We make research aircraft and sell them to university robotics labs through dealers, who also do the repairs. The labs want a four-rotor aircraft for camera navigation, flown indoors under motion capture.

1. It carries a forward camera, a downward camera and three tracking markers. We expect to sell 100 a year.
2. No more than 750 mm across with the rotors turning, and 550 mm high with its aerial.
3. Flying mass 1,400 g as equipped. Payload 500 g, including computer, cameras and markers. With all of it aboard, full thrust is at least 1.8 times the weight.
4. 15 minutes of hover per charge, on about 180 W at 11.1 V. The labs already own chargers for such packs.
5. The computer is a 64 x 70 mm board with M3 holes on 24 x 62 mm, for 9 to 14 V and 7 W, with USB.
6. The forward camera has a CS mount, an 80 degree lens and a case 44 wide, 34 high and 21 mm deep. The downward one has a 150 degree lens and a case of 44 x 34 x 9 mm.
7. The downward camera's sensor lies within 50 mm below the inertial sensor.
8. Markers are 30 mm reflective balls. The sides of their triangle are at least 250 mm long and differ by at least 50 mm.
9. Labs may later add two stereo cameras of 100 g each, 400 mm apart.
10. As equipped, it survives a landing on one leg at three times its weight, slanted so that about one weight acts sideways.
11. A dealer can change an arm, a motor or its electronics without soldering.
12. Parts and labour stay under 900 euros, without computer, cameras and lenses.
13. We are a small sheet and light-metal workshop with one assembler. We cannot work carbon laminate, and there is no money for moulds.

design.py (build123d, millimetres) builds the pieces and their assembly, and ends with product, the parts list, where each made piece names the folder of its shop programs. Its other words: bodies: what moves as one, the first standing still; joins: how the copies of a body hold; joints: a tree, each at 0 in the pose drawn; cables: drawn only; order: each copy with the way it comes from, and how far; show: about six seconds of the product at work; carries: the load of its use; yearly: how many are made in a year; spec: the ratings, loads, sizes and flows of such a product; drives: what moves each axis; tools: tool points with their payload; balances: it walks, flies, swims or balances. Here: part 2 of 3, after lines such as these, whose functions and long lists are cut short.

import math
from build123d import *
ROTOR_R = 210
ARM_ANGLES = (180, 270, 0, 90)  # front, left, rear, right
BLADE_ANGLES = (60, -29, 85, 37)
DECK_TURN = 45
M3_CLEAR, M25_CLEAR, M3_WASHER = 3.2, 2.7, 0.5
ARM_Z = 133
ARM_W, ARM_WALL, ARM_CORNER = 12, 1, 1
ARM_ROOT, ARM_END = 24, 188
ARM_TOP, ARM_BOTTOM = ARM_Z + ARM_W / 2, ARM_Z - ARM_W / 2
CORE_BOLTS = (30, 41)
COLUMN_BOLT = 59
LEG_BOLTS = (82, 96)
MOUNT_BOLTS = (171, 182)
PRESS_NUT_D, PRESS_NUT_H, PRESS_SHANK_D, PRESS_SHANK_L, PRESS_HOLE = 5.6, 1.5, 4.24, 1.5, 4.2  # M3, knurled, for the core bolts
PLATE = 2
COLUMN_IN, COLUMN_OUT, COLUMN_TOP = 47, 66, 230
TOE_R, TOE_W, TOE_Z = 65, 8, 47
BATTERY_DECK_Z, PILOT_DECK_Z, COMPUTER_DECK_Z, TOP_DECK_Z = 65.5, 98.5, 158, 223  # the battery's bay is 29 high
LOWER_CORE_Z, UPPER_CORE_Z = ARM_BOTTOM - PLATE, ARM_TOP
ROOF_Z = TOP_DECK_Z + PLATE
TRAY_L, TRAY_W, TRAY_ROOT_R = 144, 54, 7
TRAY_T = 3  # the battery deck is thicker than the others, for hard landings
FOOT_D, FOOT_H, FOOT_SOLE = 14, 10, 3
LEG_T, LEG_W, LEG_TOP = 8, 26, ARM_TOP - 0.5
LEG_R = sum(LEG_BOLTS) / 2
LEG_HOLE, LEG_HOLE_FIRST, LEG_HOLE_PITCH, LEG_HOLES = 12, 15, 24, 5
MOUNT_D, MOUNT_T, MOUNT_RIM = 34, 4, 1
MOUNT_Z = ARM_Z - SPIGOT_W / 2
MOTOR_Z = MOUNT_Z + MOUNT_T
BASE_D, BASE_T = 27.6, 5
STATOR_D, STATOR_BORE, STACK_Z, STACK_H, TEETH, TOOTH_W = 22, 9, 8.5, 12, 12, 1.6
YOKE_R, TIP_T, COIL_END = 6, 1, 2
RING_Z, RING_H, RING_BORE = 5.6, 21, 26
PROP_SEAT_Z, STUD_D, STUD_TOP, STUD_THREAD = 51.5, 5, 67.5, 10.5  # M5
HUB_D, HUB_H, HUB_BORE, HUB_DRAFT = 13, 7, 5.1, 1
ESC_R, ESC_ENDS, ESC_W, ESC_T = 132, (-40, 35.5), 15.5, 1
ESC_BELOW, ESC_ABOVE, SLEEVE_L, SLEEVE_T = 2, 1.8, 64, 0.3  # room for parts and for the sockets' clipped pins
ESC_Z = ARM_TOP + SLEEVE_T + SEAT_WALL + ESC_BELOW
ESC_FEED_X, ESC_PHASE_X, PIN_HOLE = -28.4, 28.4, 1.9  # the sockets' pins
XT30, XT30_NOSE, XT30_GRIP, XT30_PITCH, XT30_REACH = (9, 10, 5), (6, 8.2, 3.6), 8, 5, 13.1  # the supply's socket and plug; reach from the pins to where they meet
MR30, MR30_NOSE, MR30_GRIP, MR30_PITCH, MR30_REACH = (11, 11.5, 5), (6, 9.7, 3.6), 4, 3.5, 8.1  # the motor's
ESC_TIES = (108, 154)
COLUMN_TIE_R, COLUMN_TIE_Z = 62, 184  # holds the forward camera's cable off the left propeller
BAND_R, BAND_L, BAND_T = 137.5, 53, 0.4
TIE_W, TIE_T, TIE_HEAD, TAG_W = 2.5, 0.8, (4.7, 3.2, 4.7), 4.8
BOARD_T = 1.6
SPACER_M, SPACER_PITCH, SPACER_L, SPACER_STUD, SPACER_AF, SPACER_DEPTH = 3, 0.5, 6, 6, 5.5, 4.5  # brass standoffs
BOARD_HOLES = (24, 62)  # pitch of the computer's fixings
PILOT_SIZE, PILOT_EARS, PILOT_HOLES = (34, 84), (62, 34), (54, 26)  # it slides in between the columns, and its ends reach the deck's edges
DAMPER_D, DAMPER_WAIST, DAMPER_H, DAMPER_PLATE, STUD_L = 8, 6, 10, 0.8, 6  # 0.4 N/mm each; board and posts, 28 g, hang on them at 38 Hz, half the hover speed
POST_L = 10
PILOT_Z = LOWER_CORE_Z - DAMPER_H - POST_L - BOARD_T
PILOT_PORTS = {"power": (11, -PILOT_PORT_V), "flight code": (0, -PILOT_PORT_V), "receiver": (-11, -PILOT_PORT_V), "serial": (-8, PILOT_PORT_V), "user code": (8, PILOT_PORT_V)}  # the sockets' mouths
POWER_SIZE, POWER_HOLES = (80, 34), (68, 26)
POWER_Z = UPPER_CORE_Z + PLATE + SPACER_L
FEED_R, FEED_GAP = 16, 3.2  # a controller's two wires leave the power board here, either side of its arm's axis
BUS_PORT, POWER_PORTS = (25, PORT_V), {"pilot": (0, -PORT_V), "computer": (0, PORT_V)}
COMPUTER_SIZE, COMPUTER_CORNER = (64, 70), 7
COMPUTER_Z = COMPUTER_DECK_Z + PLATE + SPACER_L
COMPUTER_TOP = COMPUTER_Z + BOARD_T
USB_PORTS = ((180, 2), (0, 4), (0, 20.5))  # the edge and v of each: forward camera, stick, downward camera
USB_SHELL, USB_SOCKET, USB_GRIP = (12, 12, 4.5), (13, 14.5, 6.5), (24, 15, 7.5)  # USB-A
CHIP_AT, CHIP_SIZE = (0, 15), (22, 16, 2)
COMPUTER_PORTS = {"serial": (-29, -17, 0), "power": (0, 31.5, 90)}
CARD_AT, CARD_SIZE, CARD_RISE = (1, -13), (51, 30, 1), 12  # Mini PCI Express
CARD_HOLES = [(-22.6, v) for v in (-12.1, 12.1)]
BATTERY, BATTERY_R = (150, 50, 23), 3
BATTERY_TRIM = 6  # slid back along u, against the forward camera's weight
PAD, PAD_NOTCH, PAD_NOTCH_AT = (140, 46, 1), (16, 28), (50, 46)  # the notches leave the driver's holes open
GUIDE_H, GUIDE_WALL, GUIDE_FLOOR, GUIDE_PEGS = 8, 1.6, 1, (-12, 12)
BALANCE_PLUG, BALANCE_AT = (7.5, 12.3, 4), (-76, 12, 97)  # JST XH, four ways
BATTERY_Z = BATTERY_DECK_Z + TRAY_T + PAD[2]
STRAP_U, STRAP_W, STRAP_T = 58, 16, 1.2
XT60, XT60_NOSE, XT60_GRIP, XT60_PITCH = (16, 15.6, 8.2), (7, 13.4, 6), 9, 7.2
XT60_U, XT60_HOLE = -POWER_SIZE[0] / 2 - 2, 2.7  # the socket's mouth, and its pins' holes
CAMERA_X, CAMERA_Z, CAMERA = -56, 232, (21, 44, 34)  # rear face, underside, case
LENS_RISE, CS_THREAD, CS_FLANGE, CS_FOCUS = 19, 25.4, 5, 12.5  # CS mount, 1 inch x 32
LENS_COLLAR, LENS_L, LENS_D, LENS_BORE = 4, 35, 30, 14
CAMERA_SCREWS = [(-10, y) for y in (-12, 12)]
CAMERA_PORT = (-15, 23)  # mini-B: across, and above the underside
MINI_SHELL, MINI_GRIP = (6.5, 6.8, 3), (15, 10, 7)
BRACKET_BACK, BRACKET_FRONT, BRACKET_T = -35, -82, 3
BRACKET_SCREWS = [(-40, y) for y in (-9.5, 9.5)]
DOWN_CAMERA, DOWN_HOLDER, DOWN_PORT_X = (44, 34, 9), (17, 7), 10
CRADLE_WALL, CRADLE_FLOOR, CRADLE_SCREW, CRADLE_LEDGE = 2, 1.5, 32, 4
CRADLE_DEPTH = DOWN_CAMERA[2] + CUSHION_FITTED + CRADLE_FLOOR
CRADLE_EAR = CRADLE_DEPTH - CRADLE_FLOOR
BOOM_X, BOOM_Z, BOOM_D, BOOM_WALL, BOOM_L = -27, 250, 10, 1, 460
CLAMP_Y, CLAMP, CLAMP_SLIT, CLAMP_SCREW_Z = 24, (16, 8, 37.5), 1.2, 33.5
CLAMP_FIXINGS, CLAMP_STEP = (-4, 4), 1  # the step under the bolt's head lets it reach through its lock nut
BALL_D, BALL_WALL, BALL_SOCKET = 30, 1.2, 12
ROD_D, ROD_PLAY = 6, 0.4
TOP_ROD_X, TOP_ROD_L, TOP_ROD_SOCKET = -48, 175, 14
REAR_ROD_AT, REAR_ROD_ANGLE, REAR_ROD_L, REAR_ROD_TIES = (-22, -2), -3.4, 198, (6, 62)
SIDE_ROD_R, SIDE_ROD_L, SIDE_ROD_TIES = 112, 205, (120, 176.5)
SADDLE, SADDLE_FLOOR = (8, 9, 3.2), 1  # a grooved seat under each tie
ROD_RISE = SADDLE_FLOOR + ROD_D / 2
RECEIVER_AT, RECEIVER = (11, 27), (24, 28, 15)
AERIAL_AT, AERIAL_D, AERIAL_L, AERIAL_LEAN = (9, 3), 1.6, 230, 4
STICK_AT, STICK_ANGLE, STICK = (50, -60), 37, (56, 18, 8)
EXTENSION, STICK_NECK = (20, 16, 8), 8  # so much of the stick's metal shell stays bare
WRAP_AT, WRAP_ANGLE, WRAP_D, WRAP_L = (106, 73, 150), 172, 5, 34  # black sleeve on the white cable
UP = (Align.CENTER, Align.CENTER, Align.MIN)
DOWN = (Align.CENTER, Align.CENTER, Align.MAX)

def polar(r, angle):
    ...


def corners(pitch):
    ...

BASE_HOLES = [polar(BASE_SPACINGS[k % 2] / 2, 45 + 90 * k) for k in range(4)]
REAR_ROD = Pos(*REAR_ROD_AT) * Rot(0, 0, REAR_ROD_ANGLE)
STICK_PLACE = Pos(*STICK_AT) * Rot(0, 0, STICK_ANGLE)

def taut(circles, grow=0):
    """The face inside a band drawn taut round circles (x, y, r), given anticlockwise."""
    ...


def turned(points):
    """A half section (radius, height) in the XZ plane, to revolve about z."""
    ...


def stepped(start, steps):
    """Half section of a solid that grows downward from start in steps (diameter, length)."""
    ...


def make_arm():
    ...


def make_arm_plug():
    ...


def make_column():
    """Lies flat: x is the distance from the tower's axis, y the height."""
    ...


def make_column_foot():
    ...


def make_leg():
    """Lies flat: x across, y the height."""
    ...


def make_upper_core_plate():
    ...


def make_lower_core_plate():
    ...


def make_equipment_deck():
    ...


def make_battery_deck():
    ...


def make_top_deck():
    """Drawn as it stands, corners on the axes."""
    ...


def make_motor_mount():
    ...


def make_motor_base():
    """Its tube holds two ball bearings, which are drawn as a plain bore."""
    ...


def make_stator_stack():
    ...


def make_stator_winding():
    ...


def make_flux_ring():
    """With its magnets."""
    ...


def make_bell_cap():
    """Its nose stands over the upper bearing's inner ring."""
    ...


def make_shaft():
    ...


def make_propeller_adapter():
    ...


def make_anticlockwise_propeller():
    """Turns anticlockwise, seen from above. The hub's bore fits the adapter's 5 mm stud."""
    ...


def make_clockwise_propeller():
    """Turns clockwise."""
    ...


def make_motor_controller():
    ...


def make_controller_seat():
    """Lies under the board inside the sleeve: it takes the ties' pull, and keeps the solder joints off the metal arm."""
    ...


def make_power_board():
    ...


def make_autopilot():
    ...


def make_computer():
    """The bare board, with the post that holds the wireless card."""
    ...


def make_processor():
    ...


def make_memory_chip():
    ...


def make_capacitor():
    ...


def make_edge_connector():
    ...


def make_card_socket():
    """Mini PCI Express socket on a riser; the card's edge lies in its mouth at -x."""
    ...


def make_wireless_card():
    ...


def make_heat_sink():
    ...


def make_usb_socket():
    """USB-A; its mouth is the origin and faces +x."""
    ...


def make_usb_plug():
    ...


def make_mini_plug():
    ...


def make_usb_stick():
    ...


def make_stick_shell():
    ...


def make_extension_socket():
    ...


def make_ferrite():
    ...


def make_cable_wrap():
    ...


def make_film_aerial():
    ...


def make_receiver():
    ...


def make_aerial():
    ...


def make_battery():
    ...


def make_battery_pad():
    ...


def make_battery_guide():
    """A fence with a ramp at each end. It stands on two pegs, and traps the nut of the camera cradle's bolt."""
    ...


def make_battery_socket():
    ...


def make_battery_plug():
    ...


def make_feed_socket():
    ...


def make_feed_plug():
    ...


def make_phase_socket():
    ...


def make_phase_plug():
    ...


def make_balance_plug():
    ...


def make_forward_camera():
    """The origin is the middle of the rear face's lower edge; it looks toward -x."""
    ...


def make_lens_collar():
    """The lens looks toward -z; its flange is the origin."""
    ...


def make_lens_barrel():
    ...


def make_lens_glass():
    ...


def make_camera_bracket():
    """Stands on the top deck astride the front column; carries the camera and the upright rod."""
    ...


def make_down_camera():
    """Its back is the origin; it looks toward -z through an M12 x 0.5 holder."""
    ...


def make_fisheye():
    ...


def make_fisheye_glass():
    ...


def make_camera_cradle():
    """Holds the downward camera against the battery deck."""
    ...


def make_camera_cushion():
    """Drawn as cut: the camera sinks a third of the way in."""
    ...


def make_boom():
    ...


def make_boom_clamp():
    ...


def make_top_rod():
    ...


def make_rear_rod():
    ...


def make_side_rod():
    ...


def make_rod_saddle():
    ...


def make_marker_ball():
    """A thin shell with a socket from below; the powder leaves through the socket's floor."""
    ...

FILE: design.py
# ---------------------------------------------------------------- sleeves, straps and ties: sections across what they hold


def band(circles, thickness, width, head=None):
    with BuildPart() as loop:
        with BuildSketch():
            add(taut(circles, thickness))
            add(taut(circles), mode=Mode.SUBTRACT)
        extrude(amount=width / 2, both=True)
        if head:
            with Locations(Pos(head[0], head[1]) * Rot(0, 0, head[2])):
                Box(*TIE_HEAD, align=(Align.CENTER, Align.MIN, Align.CENTER))
    return loop.part


def rounded_box(width, low, high, r):
    """The four corner circles of a section, from the lower right."""
    x = width / 2 - r
    return [(x, low + r, r), (x, high - r, r), (-x, high - r, r), (-x, low + r, r)]


SLEEVE_TOP = ESC_Z + ESC_T + ESC_ABOVE + SLEEVE_T - ARM_Z
ARM_ROUND = rounded_box(ARM_W, -ARM_W / 2, ARM_W / 2, ARM_CORNER)
SLEEVE_LOW, SLEEVE_HIGH = (rounded_box(ESC_W + 2 * SLEEVE_T, ARM_W / 2, SLEEVE_TOP, r + SLEEVE_T) for r in (0.5, ESC_ABOVE))
SLEEVE_ROUND = [SLEEVE_LOW[0], *SLEEVE_HIGH[1:3], SLEEVE_LOW[3]]
PHASE_D, FEED_D, LEAD_D, USB_D, MAIN_D = 2.3, 3, 1.4, 3.5, 4.5  # 18 AWG, 16 AWG, signal leads, USB, 12 AWG
SADDLE_ROUND = rounded_box(SADDLE[1], 0, SADDLE[2], 0.5)
ROD_ROUND = [SADDLE_ROUND[1], (0, ROD_RISE, ROD_D / 2), SADDLE_ROUND[2]]
SIDE_ROD_ROUND = [(-x, -ARM_W / 2 - y, r) for x, y, r in ROD_ROUND]


def make_controller_sleeve():
    """Shrunk on: it pinches the board's edges."""
    return band([(x - math.copysign(0.04, x), y, r - SLEEVE_T) for x, y, r in SLEEVE_ROUND], SLEEVE_T, SLEEVE_L)  # even along its length, without the bulges over the sockets' pins


def make_front_band():
    """Shrunk on: it pinches the arm's lower edges."""
    low = [(x - math.copysign(0.04, x), y + 0.04, r) for x, y, r in ARM_ROUND]
    return band([low[0], *SLEEVE_ROUND, low[3]], BAND_T, BAND_L)


def make_controller_tie():
    return band([ARM_ROUND[0], *SLEEVE_ROUND, ARM_ROUND[3]], TIE_T, TIE_W, (3, SLEEVE_TOP, 0))


def make_side_rod_tie():
    return band([ARM_ROUND[0], *SLEEVE_ROUND, ARM_ROUND[3], *SIDE_ROD_ROUND], TIE_T, TIE_W, (3, SLEEVE_TOP, 0))


def make_outer_rod_tie():
    return band([*ARM_ROUND, *SIDE_ROD_ROUND], TIE_T, TIE_W, (ARM_W / 2, 0, -90))


def make_rear_rod_tie():
    under = rounded_box(SADDLE[1], -PLATE, 0, 0.5)
    return band([under[0], *ROD_ROUND, under[3]], TIE_T, TIE_W, (0, -PLATE, 180))


def make_stick_tie():
    under, over = rounded_box(STICK[1], -PLATE, 0, 0.5), rounded_box(STICK[1], 0, STICK[2], 1.5)
    return band([under[0], *over[1:3], under[3]], TIE_T, TIE_W, (0, -PLATE, 180))


def make_column_tie():
    """x is the distance from the tower's axis."""
    plate = [(x + (COLUMN_IN + COLUMN_OUT) / 2, y, r) for x, y, r in rounded_box(COLUMN_OUT - COLUMN_IN + 0.2, -PLATE / 2 - 0.1, PLATE / 2 + 0.1, 0.3)]
    return band([*plate, (COLUMN_TIE_R, -(PLATE + USB_D) / 2, USB_D / 2)], TIE_T, TIE_W, (COLUMN_IN + 6, PLATE / 2 + 0.1, 0))


def make_battery_strap():
    tray, pack = rounded_box(TRAY_W + 0.2, -TRAY_T - PAD[2], -PAD[2], 0.3), rounded_box(BATTERY[1], 0, BATTERY[2], BATTERY_R)
    return band([*tray[:2], *pack[1:3], *tray[2:]], STRAP_T, STRAP_W)


def make_cable_tag():
    with BuildPart() as tie:
        Cylinder(USB_D / 2 + TIE_T, TAG_W)
        Hole(USB_D / 2)
        with Locations((0, USB_D / 2 + 0.2)):
            Box(4, 2.4, TAG_W + 1.2, align=(Align.CENTER, Align.MIN, Align.CENTER))
    return tie.part


# ---------------------------------------------------------------- standard parts


def hexagon(across, low, high):
    return Face(Wire.make_polygon([(*polar(across / math.sqrt(3), 60 * k), low) for k in range(6)])), high - low


def make_button_screw(d, length):
    """ISO 7380."""
    head, high, key = {2.5: (4.7, 1.4, 1.5), 3: (5.7, 1.65, 2)}[d]
    with BuildPart() as screw:
        with BuildSketch(Plane.XZ):
            with BuildLine():
                Polyline((0.4 * d, high), (0, high), (0, -length), (0.38 * d, -length), (d / 2, 0.12 * d - length), (d / 2, 0), (head / 2, 0), (head / 2, 0.15 * high))
                RadiusArc((head / 2, 0.15 * high), (0.4 * d, high), -0.55 * head)
            make_face()
        revolve(axis=Axis.Z)
        extrude(*hexagon(key, high - 1, high), mode=Mode.SUBTRACT)
    return screw.part


def make_countersunk_screw(length):
    """ISO 10642, M3."""
    with BuildPart() as screw:
        revolve(turned([(0, -length), (1.2, -length), (1.5, 0.3 - length), (1.5, -1.86), (3.36, 0), (0, 0)]), Axis.Z)
        extrude(*hexagon(2, -1.2, 0), mode=Mode.SUBTRACT)
    return screw.part


def make_tapping_screw():
    """2.9 x 9.5, pan head."""
    with BuildPart() as screw:
        revolve(turned([(0, -9.5), (0.3, -9.5), (1.45, -7.2), (1.45, 0), (2.75, 0), (2.75, 1.4), (1.8, 2.4), (0, 2.4)]), Axis.Z)
        with Locations((0, 0, 2.4)):
            with PolarLocations(0, 2, angular_range=180):
                Box(2.8, 0.6, 1.3, align=DOWN, mode=Mode.SUBTRACT)
    return screw.part


def make_nut(d, collar=0):
    """ISO 4032, or with the collar of a nylon insert ISO 10511."""
    across, high = {2.5: (5, 2), 3: (5.5, 2.4), 5: (8, 4.7)}[d]
    edge, tip = 0.062 * across, 0.58 * across
    with BuildPart() as nut:
        revolve(turned([(d / 2, 0), (across / 2, 0), (tip, edge), (tip, high - edge), (across / 2, high), (d / 2, high)]), Axis.Z)
        extrude(*hexagon(across, 0, high), mode=Mode.INTERSECT)
        if collar:
            revolve(turned([(d / 2, high), (0.47 * across, high), (0.47 * across, high + collar - 0.4), (0.4 * across, high + collar), (d / 2, high + collar)]), Axis.Z)
    return nut.part


def make_washer(bore, outside, thickness):
    with BuildPart() as washer:
        Cylinder(outside / 2, thickness, align=UP)
        Hole(bore / 2)
    return washer.part


def make_press_nut():
    """Its knurled shank broaches its way into the laminate; the bolt draws its body onto the plate."""
    with BuildPart() as nut:
        revolve(stepped(PRESS_NUT_H, [(PRESS_NUT_D, PRESS_NUT_H), (PRESS_SHANK_D, PRESS_SHANK_L)]), Axis.Z)
        Hole(1.5)
    return nut.part


def make_post():
    with BuildPart() as post:
        extrude(*hexagon(SPACER_AF, 0, POST_L))
        Hole(SPACER_M / 2)
    return post.part


def make_spacer_standoff():
    up, down = (Align.CENTER, Align.CENTER, Align.MIN), (Align.CENTER, Align.CENTER, Align.MAX)
    with BuildPart() as standoff:
        Cylinder(0.59 * SPACER_AF, SPACER_L, align=up)
        chamfer(standoff.edges().filter_by(GeomType.CIRCLE), 0.08 * SPACER_AF)  # turned ends, which cut the hexagon's corners
        with BuildSketch():
            RegularPolygon(SPACER_AF / 2, 6, major_radius=False, rotation=30)
        extrude(amount=SPACER_L, mode=Mode.INTERSECT)
        with Locations((0, 0, SPACER_L)):
            Cylinder(SPACER_M / 2, SPACER_DEPTH, align=down, mode=Mode.SUBTRACT)  # female thread, at its major diameter
        Cylinder(SPACER_M / 2 - 0.65 * SPACER_PITCH, 1.5 * SPACER_PITCH, align=down)  # undercut
        with Locations((0, 0, -1.5 * SPACER_PITCH)):
            Cylinder(SPACER_M / 2, SPACER_STUD - 1.5 * SPACER_PITCH, align=down)  # stud
        chamfer(standoff.edges().group_by(Axis.Z)[0], 0.6 * SPACER_PITCH)
    return standoff.part


def make_damper_plate():
    with BuildPart() as plate:
        revolve(stepped(DAMPER_PLATE, [(DAMPER_D - 0.6, DAMPER_PLATE), (3, STUD_L)]), Axis.Z)
    return plate.part


def make_damper_rubber():
    with BuildPart() as rubber:
        with BuildSketch(Plane.XZ):
            with BuildLine():
                Polyline((DAMPER_D / 2, DAMPER_PLATE), (0, DAMPER_PLATE), (0, DAMPER_H - DAMPER_PLATE), (DAMPER_D / 2, DAMPER_H - DAMPER_PLATE))
                ThreePointArc((DAMPER_D / 2, DAMPER_H - DAMPER_PLATE), (DAMPER_WAIST / 2, DAMPER_H / 2), (DAMPER_D / 2, DAMPER_PLATE))
            make_face()
        revolve(axis=Axis.Z)
    return rubber.part


# ---------------------------------------------------------------- places

FLIP = Rot(180, 0, 0)
ACROSS = Location(Plane((0, 0, 0), (0, 1, 0), (1, 0, 0)))  # a section drawn in x, y stands across the x axis
ARMS = [Rot(0, 0, angle) for angle in ARM_ANGLES]
FRONT, LEFT, REAR, RIGHT = ARMS
MOTORS = [arm * Pos(ROTOR_R, 0, MOTOR_Z) for arm in ARMS]
ROTORS = [Pos(motor.position) * Rot(0, 0, angle) for motor, angle in zip(MOTORS, BLADE_ANGLES)]
DECK = Rot(0, 0, DECK_TURN)
CAMERA_PLACE = Pos(CAMERA_X, 0, CAMERA_Z)
LENS_PLACE = CAMERA_PLACE * Pos(-CAMERA[0] - CS_FLANGE, 0, LENS_RISE) * Rot(0, 90, 0) * Rot(0, 0, 180)
FISHEYE_PLACE = Pos(0, 0, BATTERY_DECK_Z - DOWN_CAMERA[2] - DOWN_HOLDER[1])
CLAMPS = [Pos(BOOM_X, side * CLAMP_Y, ROOF_Z) for side in (-1, 1)]
RODS = [Pos(TOP_ROD_X, 0, CAMERA_Z), Pos(0, 0, ROOF_Z + ROD_RISE) * REAR_ROD * Rot(0, 90, 0), LEFT * Pos(SIDE_ROD_R, 0, ARM_BOTTOM - ROD_RISE) * Rot(0, 90, 0)]
USB_MOUTHS = [DECK * Pos(0, v, COMPUTER_TOP + USB_SOCKET[2] / 2) * Rot(0, 0, edge) * Pos(COMPUTER_SIZE[0] / 2, 0, 0) for edge, v in USB_PORTS]
MINI_MOUTHS = [CAMERA_PLACE * Pos(0, *CAMERA_PORT), Pos(DOWN_PORT_X, -DOWN_CAMERA[1] / 2, BATTERY_DECK_Z - DOWN_CAMERA[2] / 2) * Rot(0, 0, -90)]
STICK_MIDDLE = Pos(0, 0, ARM_BOTTOM + STICK[2] / 2) * STICK_PLACE
XT60_MOUTH = DECK * Pos(XT60_U, 0, POWER_Z + BOARD_T + XT60[2] / 2)
FEED_MOUTH = Pos(ESC_R + ESC_FEED_X - XT30_REACH, 0, ESC_Z + ESC_T + XT30[2] / 2)
PHASE_MOUTH = Pos(ESC_R + ESC_PHASE_X + MR30_REACH, 0, ESC_Z + ESC_T + MR30[2] / 2)
BALANCE_PLACE = DECK * Pos(*BALANCE_AT)
WRAP_PLACE = Pos(*WRAP_AT) * Rot(0, 0, WRAP_ANGLE)
CARD_PLACE = DECK * Pos(*CARD_AT, COMPUTER_TOP + CARD_RISE)
FERRITE_AT, FILM_AT = (43, -53, 63), (56.5, PLATE / 2, 200)
TAGS = (((-11, -24, 259), (0.55, -0.83, 0)), ((-54, -56, 169), (0.4, 0.9, 0.2)), ((-58, -72, 164), (0.1, 0.9, 0.35)), ((81, -37, 52), (0.45, 0.75, -0.5)), ((114, -14, 134), (0.8, 0.35, 0.48)))  # ties on the USB cables: place and way


def on_arm(arm, r):
    return arm * Pos(r, 0, ARM_Z) * ACROSS


def beside_arm(arm, r, y):
    """On a cross hole of an arm, y to its side, with z pointing away from the arm."""
    return arm * Pos(r, y, ARM_Z) * Rot(-math.copysign(90, y), 0, 0)


if __name__ == "__main__":
    arm_tube, arm_plug, column, column_foot, leg, mount = make_arm(), make_arm_plug(), make_column(), make_column_foot(), make_leg(), make_motor_mount()
    base, stack, winding = make_motor_base(), make_stator_stack(), make_stator_winding()
    ring, cap, shaft, adapter = make_flux_ring(), make_bell_cap(), make_shaft(), make_propeller_adapter()
    anticlockwise_propeller, clockwise_propeller = make_anticlockwise_propeller(), make_clockwise_propeller()
    equipment_deck, controller, sleeve, clamp, ball = make_equipment_deck(), make_motor_controller(), make_controller_sleeve(), make_boom_clamp(), make_marker_ball()
    m3x5, m3x8, m3x10, m3x18, m3x20, m3x25, m25x16 = (make_button_screw(*size) for size in ((3, 5), (3, 8), (3, 10), (3, 18), (3, 20), (3, 25), (2.5, 16)))
    motor_screw, tapping_screw, press_nut = make_countersunk_screw(8), make_tapping_screw(), make_press_nut()
    nut, lock_nut, small_nut, propeller_nut = make_nut(3), make_nut(3, 1.6), make_nut(2.5, 0.75), make_nut(5, 1.5)
    washer, propeller_washer = make_washer(3.2, 7, M3_WASHER), make_washer(5.3, 10, 1)
    spacer, post, damper_plate, damper_rubber = make_spacer_standoff(), make_post(), make_damper_plate(), make_damper_rubber()
    feed_socket, feed_plug, phase_socket, phase_plug = make_feed_socket(), make_feed_plug(), make_phase_socket(), make_phase_plug()
    usb_socket, usb_plug, mini_plug, capacitor, memory = make_usb_socket(), make_usb_plug(), make_mini_plug(), make_capacitor(), make_memory_chip()
    connector, tag, seat, guide, saddle = make_edge_connector(), make_cable_tag(), make_controller_seat(), make_battery_guide(), make_rod_saddle()
    controller_tie, rear_rod_tie, strap = make_controller_tie(), make_rear_rod_tie(), make_battery_strap()
    dampers = [DECK * Pos(u, v, LOWER_CORE_Z) * FLIP for u, v in corners(PILOT_HOLES)]
    spacers = [DECK * Pos(u, v, z - SPACER_L) for pitch, z in ((POWER_HOLES, POWER_Z), (BOARD_HOLES, COMPUTER_Z)) for u, v in corners(pitch)]
    cradle_fixings = [DECK * Pos(0, side * CRADLE_SCREW, BATTERY_DECK_Z - CRADLE_EAR) * FLIP for side in (-1, 1)]
    hub = PROP_SEAT_Z + HUB_H
    assembly = Compound(children=[
        *[arm * Pos(0, 0, ARM_Z) * arm_tube for arm in ARMS],  # Arm
        *[arm * Pos(0, 0, ARM_Z) * arm_plug for arm in ARMS],  # Arm plug
        *[arm * Pos(0, PLATE / 2, 0) * Rot(90, 0, 0) * column for arm in ARMS],  # Column
        *[arm * Pos(TOE_R, 0, TOE_Z - FOOT_SOLE) * column_foot for arm in ARMS],  # Column foot
        *[beside_arm(arm, COLUMN_BOLT, -ARM_W / 2) * m3x18 for arm in ARMS],  # Column bolt
        *[beside_arm(arm, COLUMN_BOLT, ARM_W / 2) * lock_nut for arm in ARMS],  # Lock nut
        *[arm * Pos(LEG_R, -ARM_W / 2, 0) * Rot(90, 0, 0) * leg for arm in ARMS],  # Leg
        *[beside_arm(arm, r, -ARM_W / 2 - LEG_T) * washer for arm in ARMS for r in LEG_BOLTS],  # Washer
        *[beside_arm(arm, r, -ARM_W / 2 - LEG_T - M3_WASHER) * m3x25 for arm in ARMS for r in LEG_BOLTS],  # Leg bolt
        *[beside_arm(arm, r, ARM_W / 2) * lock_nut for arm in ARMS for r in LEG_BOLTS],  # Lock nut
        *[arm * Pos(r, 0, LOWER_CORE_Z) * FLIP * m3x20 for arm in ARMS for r in CORE_BOLTS],  # Frame bolt
        *[arm * Pos(r, 0, UPPER_CORE_Z + PLATE) * press_nut for arm in ARMS for r in CORE_BOLTS],  # Press nut
        DECK * Pos(0, 0, BATTERY_DECK_Z) * make_battery_deck(),  # Battery deck-1
        *[DECK * Pos(0, 0, z) * equipment_deck for z in (PILOT_DECK_Z, COMPUTER_DECK_Z)],  # Equipment deck
        DECK * Pos(0, 0, LOWER_CORE_Z) * make_lower_core_plate(),  # Lower core plate-1
        DECK * Pos(0, 0, UPPER_CORE_Z) * make_upper_core_plate(),  # Upper core plate-1
        Pos(0, 0, TOP_DECK_Z) * make_top_deck(),  # Top deck-1
        *[arm * Pos(ROTOR_R, 0, MOUNT_Z) * mount for arm in ARMS],  # Motor mount
        *[beside_arm(arm, r, -ARM_W / 2) * m25x16 for arm in ARMS for r in MOUNT_BOLTS],  # Mount bolt
        *[beside_arm(arm, r, ARM_W / 2) * small_nut for arm in ARMS for r in MOUNT_BOLTS],  # Mount nut
        *[motor * Pos(x, y, 0.04 - MOUNT_T) * FLIP * motor_screw for motor in MOTORS for x, y in BASE_HOLES],  # Motor screw
        *[motor * base for motor in MOTORS],  # Motor base
        *[motor * Pos(0, 0, STACK_Z) * stack for motor in MOTORS],  # Stator stack
        *[motor * Pos(0, 0, STACK_Z) * winding for motor in MOTORS],  # Stator winding
        *[rotor * Pos(0, 0, RING_Z) * ring for rotor in ROTORS],  # Flux ring
        *[rotor * cap for rotor in ROTORS],  # Bell cap
        *[rotor * shaft for rotor in ROTORS],  # Shaft
        *[rotor * adapter for rotor in ROTORS],  # Propeller adapter
        *[rotor * Pos(0, 0, hub - HUB_H / 2) * clockwise_propeller for rotor in ROTORS[0::2]],  # Clockwise propeller
        *[rotor * Pos(0, 0, hub - HUB_H / 2) * anticlockwise_propeller for rotor in ROTORS[1::2]],  # Anticlockwise propeller
        *[rotor * Pos(0, 0, hub) * propeller_washer for rotor in ROTORS],  # Propeller washer
        *[rotor * Pos(0, 0, hub + 1) * propeller_nut for rotor in ROTORS],  # Propeller nut
        *[arm * Pos(ESC_R, 0, ESC_Z) * controller for arm in ARMS],  # Motor controller
        *[arm * Pos(ESC_R, 0, ARM_TOP + SLEEVE_T) * seat for arm in ARMS],  # Controller seat
        *[arm * FEED_MOUTH * feed_socket for arm in ARMS],  # Feed socket
        *[arm * FEED_MOUTH * feed_plug for arm in ARMS],  # Feed plug
        *[arm * PHASE_MOUTH * phase_socket for arm in ARMS],  # Phase socket
        *[arm * PHASE_MOUTH * phase_plug for arm in ARMS],  # Phase plug
        *[on_arm(arm, ESC_R) * sleeve for arm in ARMS],  # Controller sleeve
        *[on_arm(arm, ESC_TIES[0]) * controller_tie for arm in ARMS],  # Controller tie
        *[on_arm(arm, ESC_TIES[1]) * controller_tie for arm in (LEFT, REAR, RIGHT)],  # Controller tie
        on_arm(FRONT, BAND_R) * make_front_band(),  # Front band-1
        DECK * Pos(0, 0, POWER_Z) * make_power_board(),  # Power board-1
        XT60_MOUTH * make_battery_socket(),  # Battery socket-1
        *[place * spacer for place in spacers],  # Spacer
        *[place * Pos(0, 0, -PLATE) * FLIP * nut for place in spacers + dampers],  # Nut
        *[place * Pos(0, 0, SPACER_L + BOARD_T) * m3x5 for place in spacers],  # Board screw
        *[place * Pos(0, 0, DAMPER_H + POST_L + BOARD_T) * m3x5 for place in dampers],  # Board screw
        *[place * Pos(0, 0, DAMPER_H) * post for place in dampers],  # Post
        *[place * damper_plate for place in dampers],  # Damper plate
        *[place * Pos(0, 0, DAMPER_H) * FLIP * damper_plate for place in dampers],  # Damper plate
        *[place * damper_rubber for place in dampers],  # Damper rubber
        DECK * Pos(0, 0, PILOT_Z) * make_autopilot(),  # Autopilot-1
        DECK * Pos(0, 0, COMPUTER_Z) * make_computer(),  # Computer-1
        DECK * Pos(*CHIP_AT, COMPUTER_TOP) * make_processor(),  # Processor-1
        *[DECK * Pos(u, -12, COMPUTER_TOP) * memory for u in (-12, -1, 10)],  # Memory chip
        *[DECK * Pos(u, -32, COMPUTER_TOP) * capacitor for u in (-23, -18, -5, 0, 5, 18, 23)],  # Computer capacitor
        *[DECK * Pos(u, v, COMPUTER_TOP) * Rot(0, 0, turn) * connector for u, v, turn in COMPUTER_PORTS.values()],  # Computer connector
        DECK * Pos(CARD_AT[0] + CARD_SIZE[0] / 2, CARD_AT[1], COMPUTER_TOP) * make_card_socket(),  # Card socket-1
        *[place * usb_socket for place in USB_MOUTHS],  # USB socket
        DECK * Pos(*CHIP_AT, COMPUTER_TOP + CHIP_SIZE[2]) * make_heat_sink(),  # Heat sink-1
        CARD_PLACE * make_wireless_card(),  # Wireless card-1
        CARD_PLACE * Pos(*CARD_HOLES[0], CARD_SIZE[2]) * make_button_screw(2.5, 5),  # Card screw-1
        DECK * Pos(0, 0, BATTERY_Z - PAD[2]) * make_battery_pad(),  # Battery pad-1
        *[DECK * Pos(0, 0, BATTERY_DECK_Z + TRAY_T) * Rot(0, 0, turn) * guide for turn in (180, 0)],  # Battery guide
        DECK * Pos(BATTERY_TRIM, 0, BATTERY_Z) * make_battery(),  # Battery-1
        BALANCE_PLACE * make_balance_plug(),  # Balance plug-1
        *[DECK * Pos(side * STRAP_U, 0, BATTERY_Z) * ACROSS * strap for side in (-1, 1)],  # Battery strap
        XT60_MOUTH * make_battery_plug(),  # Battery plug-1
        Pos(0, 0, BATTERY_DECK_Z) * make_down_camera(),  # Downward camera-1
        FISHEYE_PLACE * make_fisheye(),  # Fisheye lens-1
        FISHEYE_PLACE * Pos(0, 0, -10) * make_fisheye_glass(),  # Fisheye glass-1
        Pos(0, 0, BATTERY_DECK_Z) * make_camera_cradle(),  # Camera cradle-1
        Pos(0, 0, BATTERY_DECK_Z - CRADLE_DEPTH + CRADLE_FLOOR) * make_camera_cushion(),  # Camera cushion-1
        *[place * washer for place in cradle_fixings],  # Washer
        *[place * Pos(0, 0, M3_WASHER) * m3x20 for place in cradle_fixings],  # Cradle bolt
        *[place * Pos(0, 0, -CRADLE_EAR - TRAY_T - GUIDE_FLOOR) * FLIP * lock_nut for place in cradle_fixings],  # Cradle nut
        Pos(0, 0, ROOF_Z) * make_camera_bracket(),  # Camera bracket-1
        *[Pos(x, y, ROOF_Z + BRACKET_T) * washer for x, y in BRACKET_SCREWS],  # Washer
        *[Pos(x, y, ROOF_Z + BRACKET_T + M3_WASHER) * m3x10 for x, y in BRACKET_SCREWS],  # Bracket bolt
        *[Pos(x, y, TOP_DECK_Z) * FLIP * lock_nut for x, y in BRACKET_SCREWS],  # Lock nut
        CAMERA_PLACE * make_forward_camera(),  # Forward camera-1
        *[CAMERA_PLACE * Pos(x, y, -BRACKET_T) * FLIP * washer for x, y in CAMERA_SCREWS],  # Washer
        *[CAMERA_PLACE * Pos(x, y, -BRACKET_T - M3_WASHER) * FLIP * m3x8 for x, y in CAMERA_SCREWS],  # Camera screw
        LENS_PLACE * make_lens_collar(),  # Lens collar-1
        LENS_PLACE * make_lens_barrel(),  # Lens barrel-1
        LENS_PLACE * Pos(0, 0, 4 - LENS_COLLAR - LENS_L) * make_lens_glass(),  # Lens glass-1
        *[place * clamp for place in CLAMPS],  # Boom clamp
        *[place * Pos(x, 0, -PLATE) * FLIP * tapping_screw for place in CLAMPS for x in CLAMP_FIXINGS],  # Tapping screw
        *[place * Pos(CLAMP[0] / 2 - CLAMP_STEP, 0, CLAMP_SCREW_Z) * Rot(0, 90, 0) * m3x20 for place in CLAMPS],  # Frame bolt
        *[place * Pos(-CLAMP[0] / 2, 0, CLAMP_SCREW_Z) * Rot(0, -90, 0) * lock_nut for place in CLAMPS],  # Lock nut
        Pos(BOOM_X, 0, BOOM_Z) * Rot(90, 0, 0) * make_boom(),  # Boom-1
        RODS[0] * make_top_rod(),  # Top rod-1
        RODS[1] * make_rear_rod(),  # Rear rod-1
        RODS[2] * make_side_rod(),  # Side rod-1
        *[rod * Pos(0, 0, length + BALL_D / 2 - BALL_SOCKET) * ball for rod, length in zip(RODS, (TOP_ROD_L, REAR_ROD_L, SIDE_ROD_L))],  # Marker ball
        *[REAR_ROD * Pos(x, 0, ROOF_Z) * ACROSS * rear_rod_tie for x in REAR_ROD_TIES],  # Rear rod tie
        *[REAR_ROD * Pos(x, 0, ROOF_Z) * saddle for x in REAR_ROD_TIES],  # Rod saddle
        *[LEFT * Pos(r, 0, ARM_BOTTOM) * FLIP * saddle for r in SIDE_ROD_TIES],  # Rod saddle
        on_arm(LEFT, SIDE_ROD_TIES[0]) * make_side_rod_tie(),  # Side rod tie-1
        on_arm(LEFT, SIDE_ROD_TIES[1]) * make_outer_rod_tie(),  # Outer rod tie-1
        LEFT * Pos(0, 0, COLUMN_TIE_Z) * make_column_tie(),  # Column tie-1
        Pos(*RECEIVER_AT, ROOF_Z) * make_receiver(),  # Receiver-1
        Pos(*RECEIVER_AT, ROOF_Z) * Pos(*AERIAL_AT, RECEIVER[2]) * Rot(0, -AERIAL_LEAN, 0) * make_aerial(),  # Aerial-1
        STICK_MIDDLE * make_usb_stick(),  # USB stick-1
        STICK_MIDDLE * Pos(STICK[0] / 2, 0, 0) * make_stick_shell(),  # Stick shell-1
        STICK_MIDDLE * Pos(STICK[0] / 2 + STICK_NECK, 0, 0) * make_extension_socket(),  # Extension socket-1
        WRAP_PLACE * make_cable_wrap(),  # Cable wrap-1
        Pos(0, 0, ARM_BOTTOM) * STICK_PLACE * ACROSS * make_stick_tie(),  # Stick tie-1
        *[place * usb_plug for place in USB_MOUTHS],  # USB plug
        *[place * mini_plug for place in MINI_MOUTHS],  # Camera plug
        Pos(*FERRITE_AT) * make_ferrite(),  # Ferrite sleeve-1
        Pos(*FILM_AT) * Rot(-90, 0, 0) * make_film_aerial(),  # Film aerial-1
        *[Location(Plane(at, z_dir=way)) * tag for at, way in TAGS],  # Cable tag
    ])


# ---------------------------------------------------------------- cables


def cable(d, finish, *points):
    """Through points (x, y, z), or (point, way) where the way is fixed; elsewhere it runs smoothly from neighbour to neighbour."""
    spots = [Vector(p[0] if len(p) == 2 else p) for p in points]
    ways = [Vector(p[1]) if len(p) == 2 else (spots[k + 1] - spots[k]).normalized() + (spots[k] - spots[k - 1]).normalized() for k, p in enumerate(points)]
    return {"d": d, "finish": finish, "through": [["frame", [round(c, 2) for c in spot], [round(c, 3) for c in way.normalized()]] for spot, way in zip(spots, ways)]}


def at(place, x, y, z, way=None):
    """A point, or a point and a way, given in the frame of an arm, a deck or a plug."""
    point = (place * Pos(x, y, z)).position
    return tuple(point) if way is None else (tuple(point), tuple((place * Pos(x + way[0], y + way[1], z + way[2])).position - point))

def arm_cables(arm, side):
    out, board, bus = (1, 0, 0), POWER_Z + BOARD_T, (Rot(0, 0, -DECK_TURN) * Pos(*BUS_PORT)).position
    lying, under = board + FEED_D / 2, ESC_Z - 1.5
    phases = [cable(PHASE_D, "black silicone", at(arm * PHASE_MOUTH, MR30[0], k * MR30_PITCH, 0, out), at(arm, ARM_END + 0.5, k * (PHASE_D + 0.5), ARM_TOP + 1.8, (1, 0, -1.2)),
                    at(arm, ROTOR_R - BASE_D / 2, k * (PHASE_D + 0.1), MOTOR_Z + 3, (1, 0, -0.2)), at(arm, ROTOR_R - 7, k * PHASE_D, MOTOR_Z + STACK_Z - COIL_END - 1, (1, 0, 0.9))) for k in (-1, 0, 1)]
    pitch = FEED_D + 0.3
    past = {k: (k * pitch - side * (2 * FEED_GAP + pitch)) / 2 for k in (-1, 1)}  # both pass the column on the side away from the signal lead, so that their plug doesn't trap it
    feeds = [cable(FEED_D, finish, at(arm, FEED_R, k * FEED_GAP, lying, out), at(arm, COLUMN_IN, past[k], lying, out), at(arm, COLUMN_OUT, past[k], lying - 2),
                   at(arm * FEED_MOUTH, -XT30_GRIP, k * XT30_PITCH / 2, 0, out)) for k, finish in ((-1, "red silicone"), (1, "black silicone"))]
    signal = cable(LEAD_D, "blue plastic", at(arm, bus.X, side * abs(bus.Y), board + LEAD_D / 2, out), at(arm, COLUMN_IN, side * 6.5, board - 1), at(arm, COLUMN_OUT, side * 4, under + 1),
                   at(arm, ESC_R + ESC_ENDS[0] - 10, 0, under, out), at(arm, ESC_R + ESC_ENDS[0] + 0.5, 0, under, out))
    return [*phases, *feeds, signal]


def tower_cables():
    up, down, pilot, power, card = (0, 0, 1), (0, 0, -1), PILOT_Z + BOARD_T + 1.5, POWER_Z + BOARD_T + 1, COMPUTER_TOP + CARD_RISE + CARD_SIZE[2]
    plug, mini, port, pack = USB_GRIP[0] + 4, MINI_GRIP[0] + 3, COMPUTER_TOP + 3, (BATTERY_TRIM - BATTERY[0] / 2, BATTERY_Z + BATTERY[2] / 2)
    return [
        *[cable(MAIN_D, finish, at(DECK, pack[0], v, pack[1], (-1, 0, 0)), at(DECK, -87, v + 2, 101, up), at(DECK, -78, v + 5, 132), at(XT60_MOUTH, -XT60_GRIP, k * XT60_PITCH / 2, 0, (1, 0, 0)))
          for k, v, finish in ((-1, -20, "black silicone"), (1, -14, "red silicone"))],
        cable(LEAD_D, "black plastic", at(DECK, pack[0], BALANCE_AT[1], pack[1], (-1, 0, 0)), at(BALANCE_PLACE, -12, 0, -8, up), at(BALANCE_PLACE, -BALANCE_PLUG[0] / 2, 0, 0, (1, 0, 0))),
        cable(2, "grey plastic", at(DECK, *POWER_PORTS["pilot"], power, (0, -1, 0)), at(DECK, 0, -28, ARM_Z + 3, down), at(DECK, 4, -38, 119.5, (0.3, -1, -0.1)),
              at(DECK, PILOT_PORTS["power"][0], -52, 113, down), at(DECK, *PILOT_PORTS["power"], pilot, (0, 1, 0))),
        cable(2, "red plastic", at(DECK, *POWER_PORTS["computer"], power, (0, 1, 0)), at(DECK, 0, 39, 151, (0, 1, 0)), at(DECK, 0, 53, 168, up), at(DECK, 0, 42, 181, (0, -1, 0)),
              at(DECK, *COMPUTER_PORTS["power"][:2], port, down)),
        cable(LEAD_D, "grey plastic", at(DECK, *PILOT_PORTS["serial"], pilot, (0, 1, 0)), at(DECK, -14, 49, 111, (-1, 0, 0.6)), at(DECK, -24, 32, 116), at(DECK, -40, 22, 118), at(DECK, -48, 17, 132, up),
              at(DECK, -48, 14, 162, up), at(DECK, -47, 2, 181, (0, -1, 0.3)), at(DECK, -38, -15, 182, (1, -0.5, 0)), at(DECK, *COMPUTER_PORTS["serial"][:2], port, down)),
        cable(LEAD_D, "#b4501e plastic", ((RECEIVER_AT[0], RECEIVER_AT[1] - RECEIVER[1] / 2 + 1.5, ROOF_Z + 9), (0, -1, 0)), (10, -6, 234), (2, -25, 226), (-6, -36, 214), at(DECK, -48, -25, 186),
              at(DECK, -50, -24, 132, down), at(DECK, -34, -24, 116), at(DECK, -23, -40, 112), at(DECK, -17, -50, 108, (1, 0, -0.3)), at(DECK, *PILOT_PORTS["receiver"], pilot, (0, 1, 0))),
        cable(USB_D, "#d2d2d6 plastic", at(MINI_MOUTHS[0], mini, 0, 0, (1, 0, 0)), (BOOM_X, -15.3, 257.1), TAGS[0], (-9, -47, 259), (-25, -64, 260), (-43, -68, 247), (-37, -67, 226), (-16, -64, 211),
              at(LEFT, COLUMN_TIE_R, -(PLATE + USB_D) / 2, COLUMN_TIE_Z, down), (-7, -76, 159), (-15, -102, 148), (-31, -117, 144), (-49, -109, 149), (-57, -90, 158), TAGS[2], TAGS[1], at(USB_MOUTHS[0], plug, 0, 0, (-1, 0, 0))),
        cable(USB_D, "white plastic", at(STICK_MIDDLE, STICK[0] / 2 + STICK_NECK + EXTENSION[0] + 12, 0, 0, (1, 0, 0)), TAGS[4], (127, -8, 147), (139, 9, 153), (146, 38, 150),
              *[at(WRAP_PLACE, side * WRAP_L / 2, 0, 0, (1, 0, 0)) for side in (-1, 1)], (66, 68, 160),
              at(USB_MOUTHS[1], plug, 0, 0, (-1, 0, 0))),
        cable(USB_D, "#c8bca8 plastic", at(MINI_MOUTHS[1], mini, 0, 0, (1, 0, 0)), at(Pos(*FERRITE_AT), -16, 0, 0, (1, 0, 0)), at(Pos(*FERRITE_AT), 16, 0, 0, (1, 0, 0)), TAGS[3],
              ((LEG_R, -(ARM_W + LEG_T) / 2, LEG_HOLE_FIRST + LEG_HOLE_PITCH), (0, 1, 0)), (89, 18, 60), (78, 48, 110), (62, 76, 150), (45, 74, 168), at(USB_MOUTHS[2], plug, 0, 0, (-1, 0, 0))),
        cable(1.2, "#c8c8c8 plastic", at(DECK, -17, -22, card + 0.6, (0, 1, 0.5)), at(DECK, -6, -4, card + 7), at(DECK, 22, -4, card + 10), (48, 8, 192),
              ((FILM_AT[0], FILM_AT[1] + 1.4, FILM_AT[2]), (0.6, 0, 1))),
    ]


# ---------------------------------------------------------------- pieces


def made(name, material, finish, **more):
    return {name: {"folder": name.lower().replace(" ", "_"), "material": material, "finish": finish, **more}}


def bought(name, unit, finish, material=None, grams=None, **more):
    return {name: {"bought": unit, "finish": finish, **({"material": material, "grams": grams} if material else {}), **more}}


def thread(male, d, pitch, start, end):
    return {"male": male, "d": d, "pitch": pitch, "from": list(start), "to": list(end)}


def tie(name, finish="black nylon"):
    return bought(name, "cable tie 2.5 x 100, nylon, 80 N", finish, "pa66", 0.2, flexible=True)


CARBON, LAMINATE, BLACK, STEEL = "#1e1f21 plastic", "phenolic laminate", "black plastic", "blackened steel"
MOTOR = "brushless outrunner motor 2212, 920 KV, 15 A, 28 x 30, balanced, with propeller adapter M5"
PROPELLER = "propeller 10 x 4.7 inch, {}, glass-filled nylon, bore 5, balanced"
COMPUTER = "single-board computer, Atom 1.6 GHz, 1 GB, 9 to 14 V, 7 W"
LENS, FISHEYE, MEMORY = "CS-mount lens 2.8 mm for a 1/3 inch sensor, 80 degrees", "M12 fisheye lens 150 degrees", "USB memory stick 16 GB, USB-A"
DAMPER, RADIO = "silicone gel buffer mount 8 x 10 M3, waisted, 0.4 N/mm, two studs 6 mm", "radio control receiver 35 MHz, 5 V, with whip aerial"
PIECES = (
    made("Arm", "aluminium 6061-T6", "black anodised") | made("Arm plug", "PA12", BLACK) | made("Column", LAMINATE, CARBON) | made("Column foot", "PA12", BLACK) | made("Leg", "PC", "clear")
    | made("Battery deck", LAMINATE, CARBON) | made("Equipment deck", LAMINATE, CARBON) | made("Top deck", LAMINATE, CARBON)
    | made("Lower core plate", LAMINATE, CARBON) | made("Upper core plate", LAMINATE, CARBON)
    | made("Motor mount", "aluminium 6061-T6", "black anodised")
    | made("Motor controller", "FR4", "blue plastic") | made("Power board", "FR4", BLACK) | made("Autopilot", "FR4", "green plastic")
    | made("Heat sink", "aluminium 6063-T6", "aluminium") | made("Battery pad", "rubber", "black rubber")
    | made("Controller seat", "PA12", BLACK) | made("Battery guide", "PA12", BLACK) | made("Rod saddle", "PA12", BLACK)
    | made("Camera bracket", "PA12", BLACK) | made("Camera cradle", "PA12", BLACK) | made("Camera cushion", "foam", "black rubber")
    | made("Boom", LAMINATE, "#333437 plastic") | made("Boom clamp", "PA12", BLACK)
    | made("Top rod", "beech", "beech") | made("Rear rod", "beech", "beech") | made("Side rod", "beech", "beech") | made("Marker ball", "PA12", "#b9b9be paint")
    | bought("Motor base", MOTOR, "black anodised", "aluminium 7075", 7.4, threads=[thread(False, 3, 0.5, (x, y, 0), (x, y, BASE_T)) for x, y in BASE_HOLES])
    | bought("Stator stack", MOTOR, "#46584a paint", "silicon steel", 14.5) | bought("Stator winding", MOTOR, "copper", "copper", 7.8)
    | bought("Flux ring", MOTOR, "#7d2422 paint", "steel and neodymium", 16.2) | bought("Bell cap", MOTOR, "black anodised", "aluminium 7075", 4.4) | bought("Shaft", MOTOR, "stainless steel", "stainless steel", 2.7)
    | bought("Propeller adapter", MOTOR, "aluminium", "aluminium 7075", 4, threads=[thread(True, STUD_D, 0.8, (0, 0, STUD_TOP), (0, 0, STUD_TOP - STUD_THREAD))])
    | bought("Clockwise propeller", PROPELLER.format("clockwise"), "#47484c plastic", "PA6-GF30", 12)
    | bought("Anticlockwise propeller", PROPELLER.format("anticlockwise"), "#47484c plastic", "PA6-GF30", 12)
    | bought("Motor screw", "ISO10642 M3x8", STEEL) | bought("Leg bolt", "ISO7380 M3x25", STEEL)
    | bought("Press nut", "broaching press nut M3 for laminate, knurled shank", "zinc steel", "steel", 0.3, threads=[thread(False, 3, 0.5, (0, 0, -PRESS_SHANK_L), (0, 0, PRESS_NUT_H))])
    | bought("Post", "hexagon standoff M3 x 10, tapped through, 5.5 across flats, brass", "brass", "brass", 1.8, threads=[thread(False, SPACER_M, SPACER_PITCH, (0, 0, 0), (0, 0, POST_L))])
    | bought("Propeller washer", "ISO7089 M5", "zinc steel") | bought("Propeller nut", "ISO7040 M5", "zinc steel")
    | bought("Column bolt", "ISO7380 M3x18", STEEL) | bought("Frame bolt", "ISO7380 M3x20", STEEL) | bought("Bracket bolt", "ISO7380 M3x10", STEEL)
    | bought("Cradle bolt", "ISO7380 M3x20", STEEL) | bought("Cradle nut", "ISO10511 M3", "zinc steel")
    | bought("Camera screw", "ISO7380 M3x8", STEEL) | bought("Board screw", "ISO7380 M3x5", "zinc steel") | bought("Card screw", "ISO7380 M2.5x5", "zinc steel")
    | bought("Mount bolt", "ISO7380 M2.5x16", STEEL) | bought("Mount nut", "ISO10511 M2.5", STEEL) | bought("Tapping screw", "TAPPING 2.9x9.5", "zinc steel")
    | bought("Lock nut", "ISO10511 M3", "zinc steel") | bought("Nut", "ISO4032 M3", "zinc steel") | bought("Washer", "ISO7089 M3", "zinc steel")
    | bought("Spacer", "male-female hexagon standoff M3 x 6 + 6, 5.5 across flats, brass", "brass", "brass", 1.41,
             threads=[thread(True, SPACER_M, SPACER_PITCH, (0, 0, -1.5 * SPACER_PITCH), (0, 0, -SPACER_STUD)), thread(False, SPACER_M, SPACER_PITCH, (0, 0, SPACER_L), (0, 0, SPACER_L - SPACER_DEPTH))])
    | bought("Damper plate", DAMPER, "zinc steel", "zinc steel", 0.55, threads=[thread(True, 3, 0.5, (0, 0, 0), (0, 0, -STUD_L))])
    | bought("Damper rubber", DAMPER, "black rubber", "silicone", 0.3)
    | bought("Computer", COMPUTER, "#2f5a32 plastic", "FR4", 42, threads=[thread(False, 2.5, 0.45, *[(CARD_AT[0] + CARD_HOLES[0][0], CARD_AT[1] + CARD_HOLES[0][1], BOARD_T + CARD_RISE - z) for z in (0, 6)])])
    | bought("Processor", COMPUTER, BLACK, "epoxy", 2) | bought("Memory chip", COMPUTER, BLACK, "epoxy", 0.3) | bought("Computer capacitor", COMPUTER, "#d8a830 plastic", "epoxy", 0.1)
    | bought("Computer connector", COMPUTER, "#e0d4b0 plastic", "pa66", 0.5) | bought("Card socket", COMPUTER, "white plastic", "pa66", 2.5) | bought("USB socket", COMPUTER, "nickel", "steel", 1.8)
    | bought("Wireless card", "Mini PCI Express wireless card 802.11n, 3.3 V", "#1c4f8a plastic", "FR4", 7)
    | bought("Film aerial", "self-adhesive 2.4 GHz film aerial with lead", BLACK, "polyimide", 1)
    # A flight pack is bare cells, since a cut-off would drop the aircraft: the charger watches each cell through the balance lead, the autopilot warns of low voltage, and each outlet has its fuse
    | bought("Battery", "lithium polymer flight pack 3S, 11.1 V, 5 Ah, 20 C, with balance lead", "#18181a plastic", "lithium polymer cells", 400)
    | bought("Balance plug", "JST XH plug, 4 ways, on the pack's balance lead", "white plastic", "pa66", 0.4)
    | bought("Battery strap", "hook-and-loop strap 16 x 200", "#4a4a4c fabric", "webbing", 3, flexible=True)
    | bought("Battery socket", "XT60 board connector, 60 A", "red plastic", "pa66", 4) | bought("Battery plug", "XT60 plug, 60 A", "red plastic", "pa66", 3.5)
    | bought("Feed socket", "XT30 board connector, 30 A", BLACK, "pa66", 1.3) | bought("Feed plug", "XT30 plug, 30 A", BLACK, "pa66", 1)
    | bought("Phase socket", "MR30 board connector, three poles, 30 A", BLACK, "pa66", 1.5) | bought("Phase plug", "MR30 plug, three poles, 30 A", BLACK, "pa66", 1.4)
    | bought("Forward camera", "USB camera 752 x 480, 30 frames a second, CS mount, 5 V 1 W", "#2b2b2d plastic", "plastic", 37,
             threads=[*[thread(False, 3, 0.5, (x, y, 0), (x, y, 6)) for x, y in CAMERA_SCREWS], thread(False, CS_THREAD, 0.794, (-CAMERA[0] - CS_FLANGE, 0, LENS_RISE), (-CAMERA[0], 0, LENS_RISE))])
    | bought("Lens collar", LENS, "chrome", "aluminium", 8, threads=[thread(True, CS_THREAD, 0.794, (0, 0, 0), (0, 0, 4))])
    | bought("Lens barrel", LENS, "black anodised", "aluminium", 36) | bought("Lens glass", LENS, "clear", "glass", 1)
    | bought("Downward camera", "flat USB camera 752 x 480, 30 frames a second, M12 holder, 5 V 1 W", BLACK, "plastic", 18,
             threads=[thread(False, 12, 0.5, (0, 0, -DOWN_CAMERA[2] - DOWN_HOLDER[1]), (0, 0, -DOWN_CAMERA[2]))])
    | bought("Fisheye lens", FISHEYE, "black anodised", "aluminium", 8, threads=[thread(True, 12, 0.5, (0, 0, 0), (0, 0, 6))]) | bought("Fisheye glass", FISHEYE, "clear", "glass", 1)
    | bought("Receiver", RADIO, "#3a3a3c plastic", "plastic", 12) | bought("Aerial", RADIO, "#a8503c plastic", "wire in a sleeve", 1.5)
    | bought("USB stick", MEMORY, "#55565a plastic", "plastic", 7.5) | bought("Stick shell", MEMORY, "nickel", "steel", 1.5)
    | bought("Cable wrap", "heat-shrink sleeve on a 3.5 mm cable, 34 long", BLACK, "polyolefin", 0.3) | bought("Extension socket", "USB-A socket, moulded on a 3.5 mm cable", "white plastic", "pvc", 6)
    | bought("USB plug", "USB plug, USB-A, moulded on a 3.5 mm cable", "#b4b4b8 plastic", "pvc", 5) | bought("Camera plug", "USB plug, mini-B, moulded on a 3.5 mm cable", "#b4b4b8 plastic", "pvc", 2)
    | bought("Ferrite sleeve", "ferrite bead, moulded on a 3.5 mm cable", BLACK, "ferrite", 5)
    | bought("Controller sleeve", "heat-shrink sleeve 16 mm, 64 long", "#8c93ad plastic", "polyolefin", 0.7, flexible=True)
    | bought("Front band", "heat-shrink sleeve 25 mm, 53 long", "#f2601c plastic", "polyolefin", 1.1, flexible=True)
    | tie("Controller tie") | tie("Side rod tie") | tie("Outer rod tie") | tie("Rear rod tie") | tie("Stick tie") | tie("Column tie")
    | bought("Cable tag", "orange marker tie for a 3.5 mm cable, nylon", "#f2481c plastic", "pa66", 0.1)
)

# ---------------------------------------------------------------- assembly

SIDES = ("front", "left", "rear", "right")
PROPELLERS = ("Clockwise propeller-1", "Anticlockwise propeller-1", "Clockwise propeller-2", "Anticlockwise propeller-2")
ABOVE, BELOW = (0, 0, 1), (0, 0, -1)


def copies(name, count=1, lot=0, first=1):
    """The names of one lot of count copies: lot 0 is the front arm's."""
    return [f"{name}-{first + lot * count + k}" for k in range(count)]


def heading(angle, length=1):
    return [round(c, 4) for c in (*polar(length, angle), 0)]


def put(names, way=None, travel=30, **more):
    return {"put": [names] if isinstance(names, str) else names, **({"from": list(way), "travel": travel} if way else {}), **more}


def tied(names):
    return put(names, in_place="tied")


def stator_copies(k):
    return [f"{name}-{k + 1}" for name in ("Motor base", "Stator stack", "Stator winding")]


def bell_copies(k):
    return [f"{name}-{k + 1}" for name in ("Flux ring", "Bell cap", "Shaft", "Propeller adapter")]


def arm_steps(k):
    """Builds one arm with its column, leg, controller and motor."""
    one = lambda name: copies(name, 1, k)
    out, inward, left, right = (heading(ARM_ANGLES[k] + turn) for turn in (0, 180, 90, -90))
    motor = [put(one("Motor mount")), put(stator_copies(k) + bell_copies(k), ABOVE), put(copies("Motor screw", 4, k), BELOW)]
    controller = [put(one("Motor controller")), put(one("Feed socket") + one("Phase socket"), ABOVE), put(one("Controller seat"), BELOW), put(one("Controller sleeve"), in_place="shrunk")]
    arm = [put(one("Arm")), put(one("Arm plug"), inward, 90), put(one("Column"), BELOW, 110), put(one("Column bolt"), right), put(one("Lock nut"), left),
           put(one("Column foot"), BELOW), put(one("Leg"), right), put(copies("Washer", 2, k), right), put(copies("Leg bolt", 2, k), right), put(copies("Lock nut", 2, k, 5), left),
           {"group": f"{SIDES[k]} controller", "steps": controller}, put(f"@{SIDES[k]} controller", ABOVE), tied(one("Controller tie")),
           put("Front band-1", in_place="shrunk") if k == 0 else tied(f"Controller tie-{4 + k}"),
           {"group": f"{SIDES[k]} motor", "steps": motor}, put(f"@{SIDES[k]} motor", out), put(copies("Mount bolt", 2, k), right), put(copies("Mount nut", 2, k), left),
           put(one("Phase plug"), out, 8)]
    return {"group": f"{SIDES[k]} arm", "steps": arm}


def deck_steps(*names):
    return [step for name in names for step in ({"group": name, "steps": DECKS[name]}, put(f"@{name}", (1, 0, 0), 130))]


def core_bolts(k):
    return put(copies("Frame bolt", 2, k), BELOW, 100)


def propeller_steps(k):
    return [put(PROPELLERS[k], ABOVE), put(copies("Propeller washer", 1, k), ABOVE), put(copies("Propeller nut", 1, k), ABOVE)]


COMPUTER_PARTS = ["Computer-1", "Processor-1", "Card socket-1", *copies("Memory chip", 3), *copies("Computer capacitor", 7), *copies("Computer connector", 2), *copies("USB socket", 3)]
DECKS = {
    "lower core": [put("Lower core plate-1"), *[put([f"Damper plate-{k}", f"Damper rubber-{k}", f"Damper plate-{k + 4}"], BELOW) for k in range(1, 5)], put(copies("Nut", 4, 2), ABOVE), put(copies("Post", 4), BELOW)],
    "power bay": [put("Upper core plate-1"), put(copies("Press nut", 8), ABOVE), put(copies("Spacer", 4), ABOVE), put(copies("Nut", 4), BELOW), put("Power board-1", ABOVE), put("Battery socket-1", ABOVE),
                  put(copies("Board screw", 4), ABOVE)],
    "battery bay": [put("Battery deck-1"), put("Battery pad-1", ABOVE), put(copies("Battery guide", 2), ABOVE), put(copies("Cradle nut", 2), ABOVE), put("Downward camera-1", BELOW),
                    {"group": "cradle", "steps": [put("Camera cradle-1"), put("Camera cushion-1", ABOVE)]}, put("@cradle", BELOW),
                    put(copies("Washer", 2, 4), BELOW), put(copies("Cradle bolt", 2), BELOW), put(["Fisheye lens-1", "Fisheye glass-1"], BELOW)],
    "computer bay": [put("Equipment deck-2"), put(copies("Spacer", 4, 1), ABOVE), put(copies("Nut", 4, 1), BELOW), put(COMPUTER_PARTS, ABOVE), put(copies("Board screw", 4, 1), ABOVE),
                     put("Heat sink-1", ABOVE), put("Wireless card-1", heading(DECK_TURN + 180), 60), put("Card screw-1", ABOVE)],
    "roof": [put("Top deck-1"), put(copies("Boom clamp", 2), ABOVE), put(copies("Tapping screw", 4), BELOW), put(["Receiver-1", "Aerial-1"], ABOVE), put(copies("Rod saddle", 2), ABOVE)],
}
CAMERA_STEPS = [put("Camera bracket-1"), put("Forward camera-1", ABOVE), put(copies("Washer", 2, 6), BELOW), put(copies("Camera screw", 2), BELOW), put(["Lens collar-1", "Lens barrel-1", "Lens glass-1"], (-1, 0, 0))]
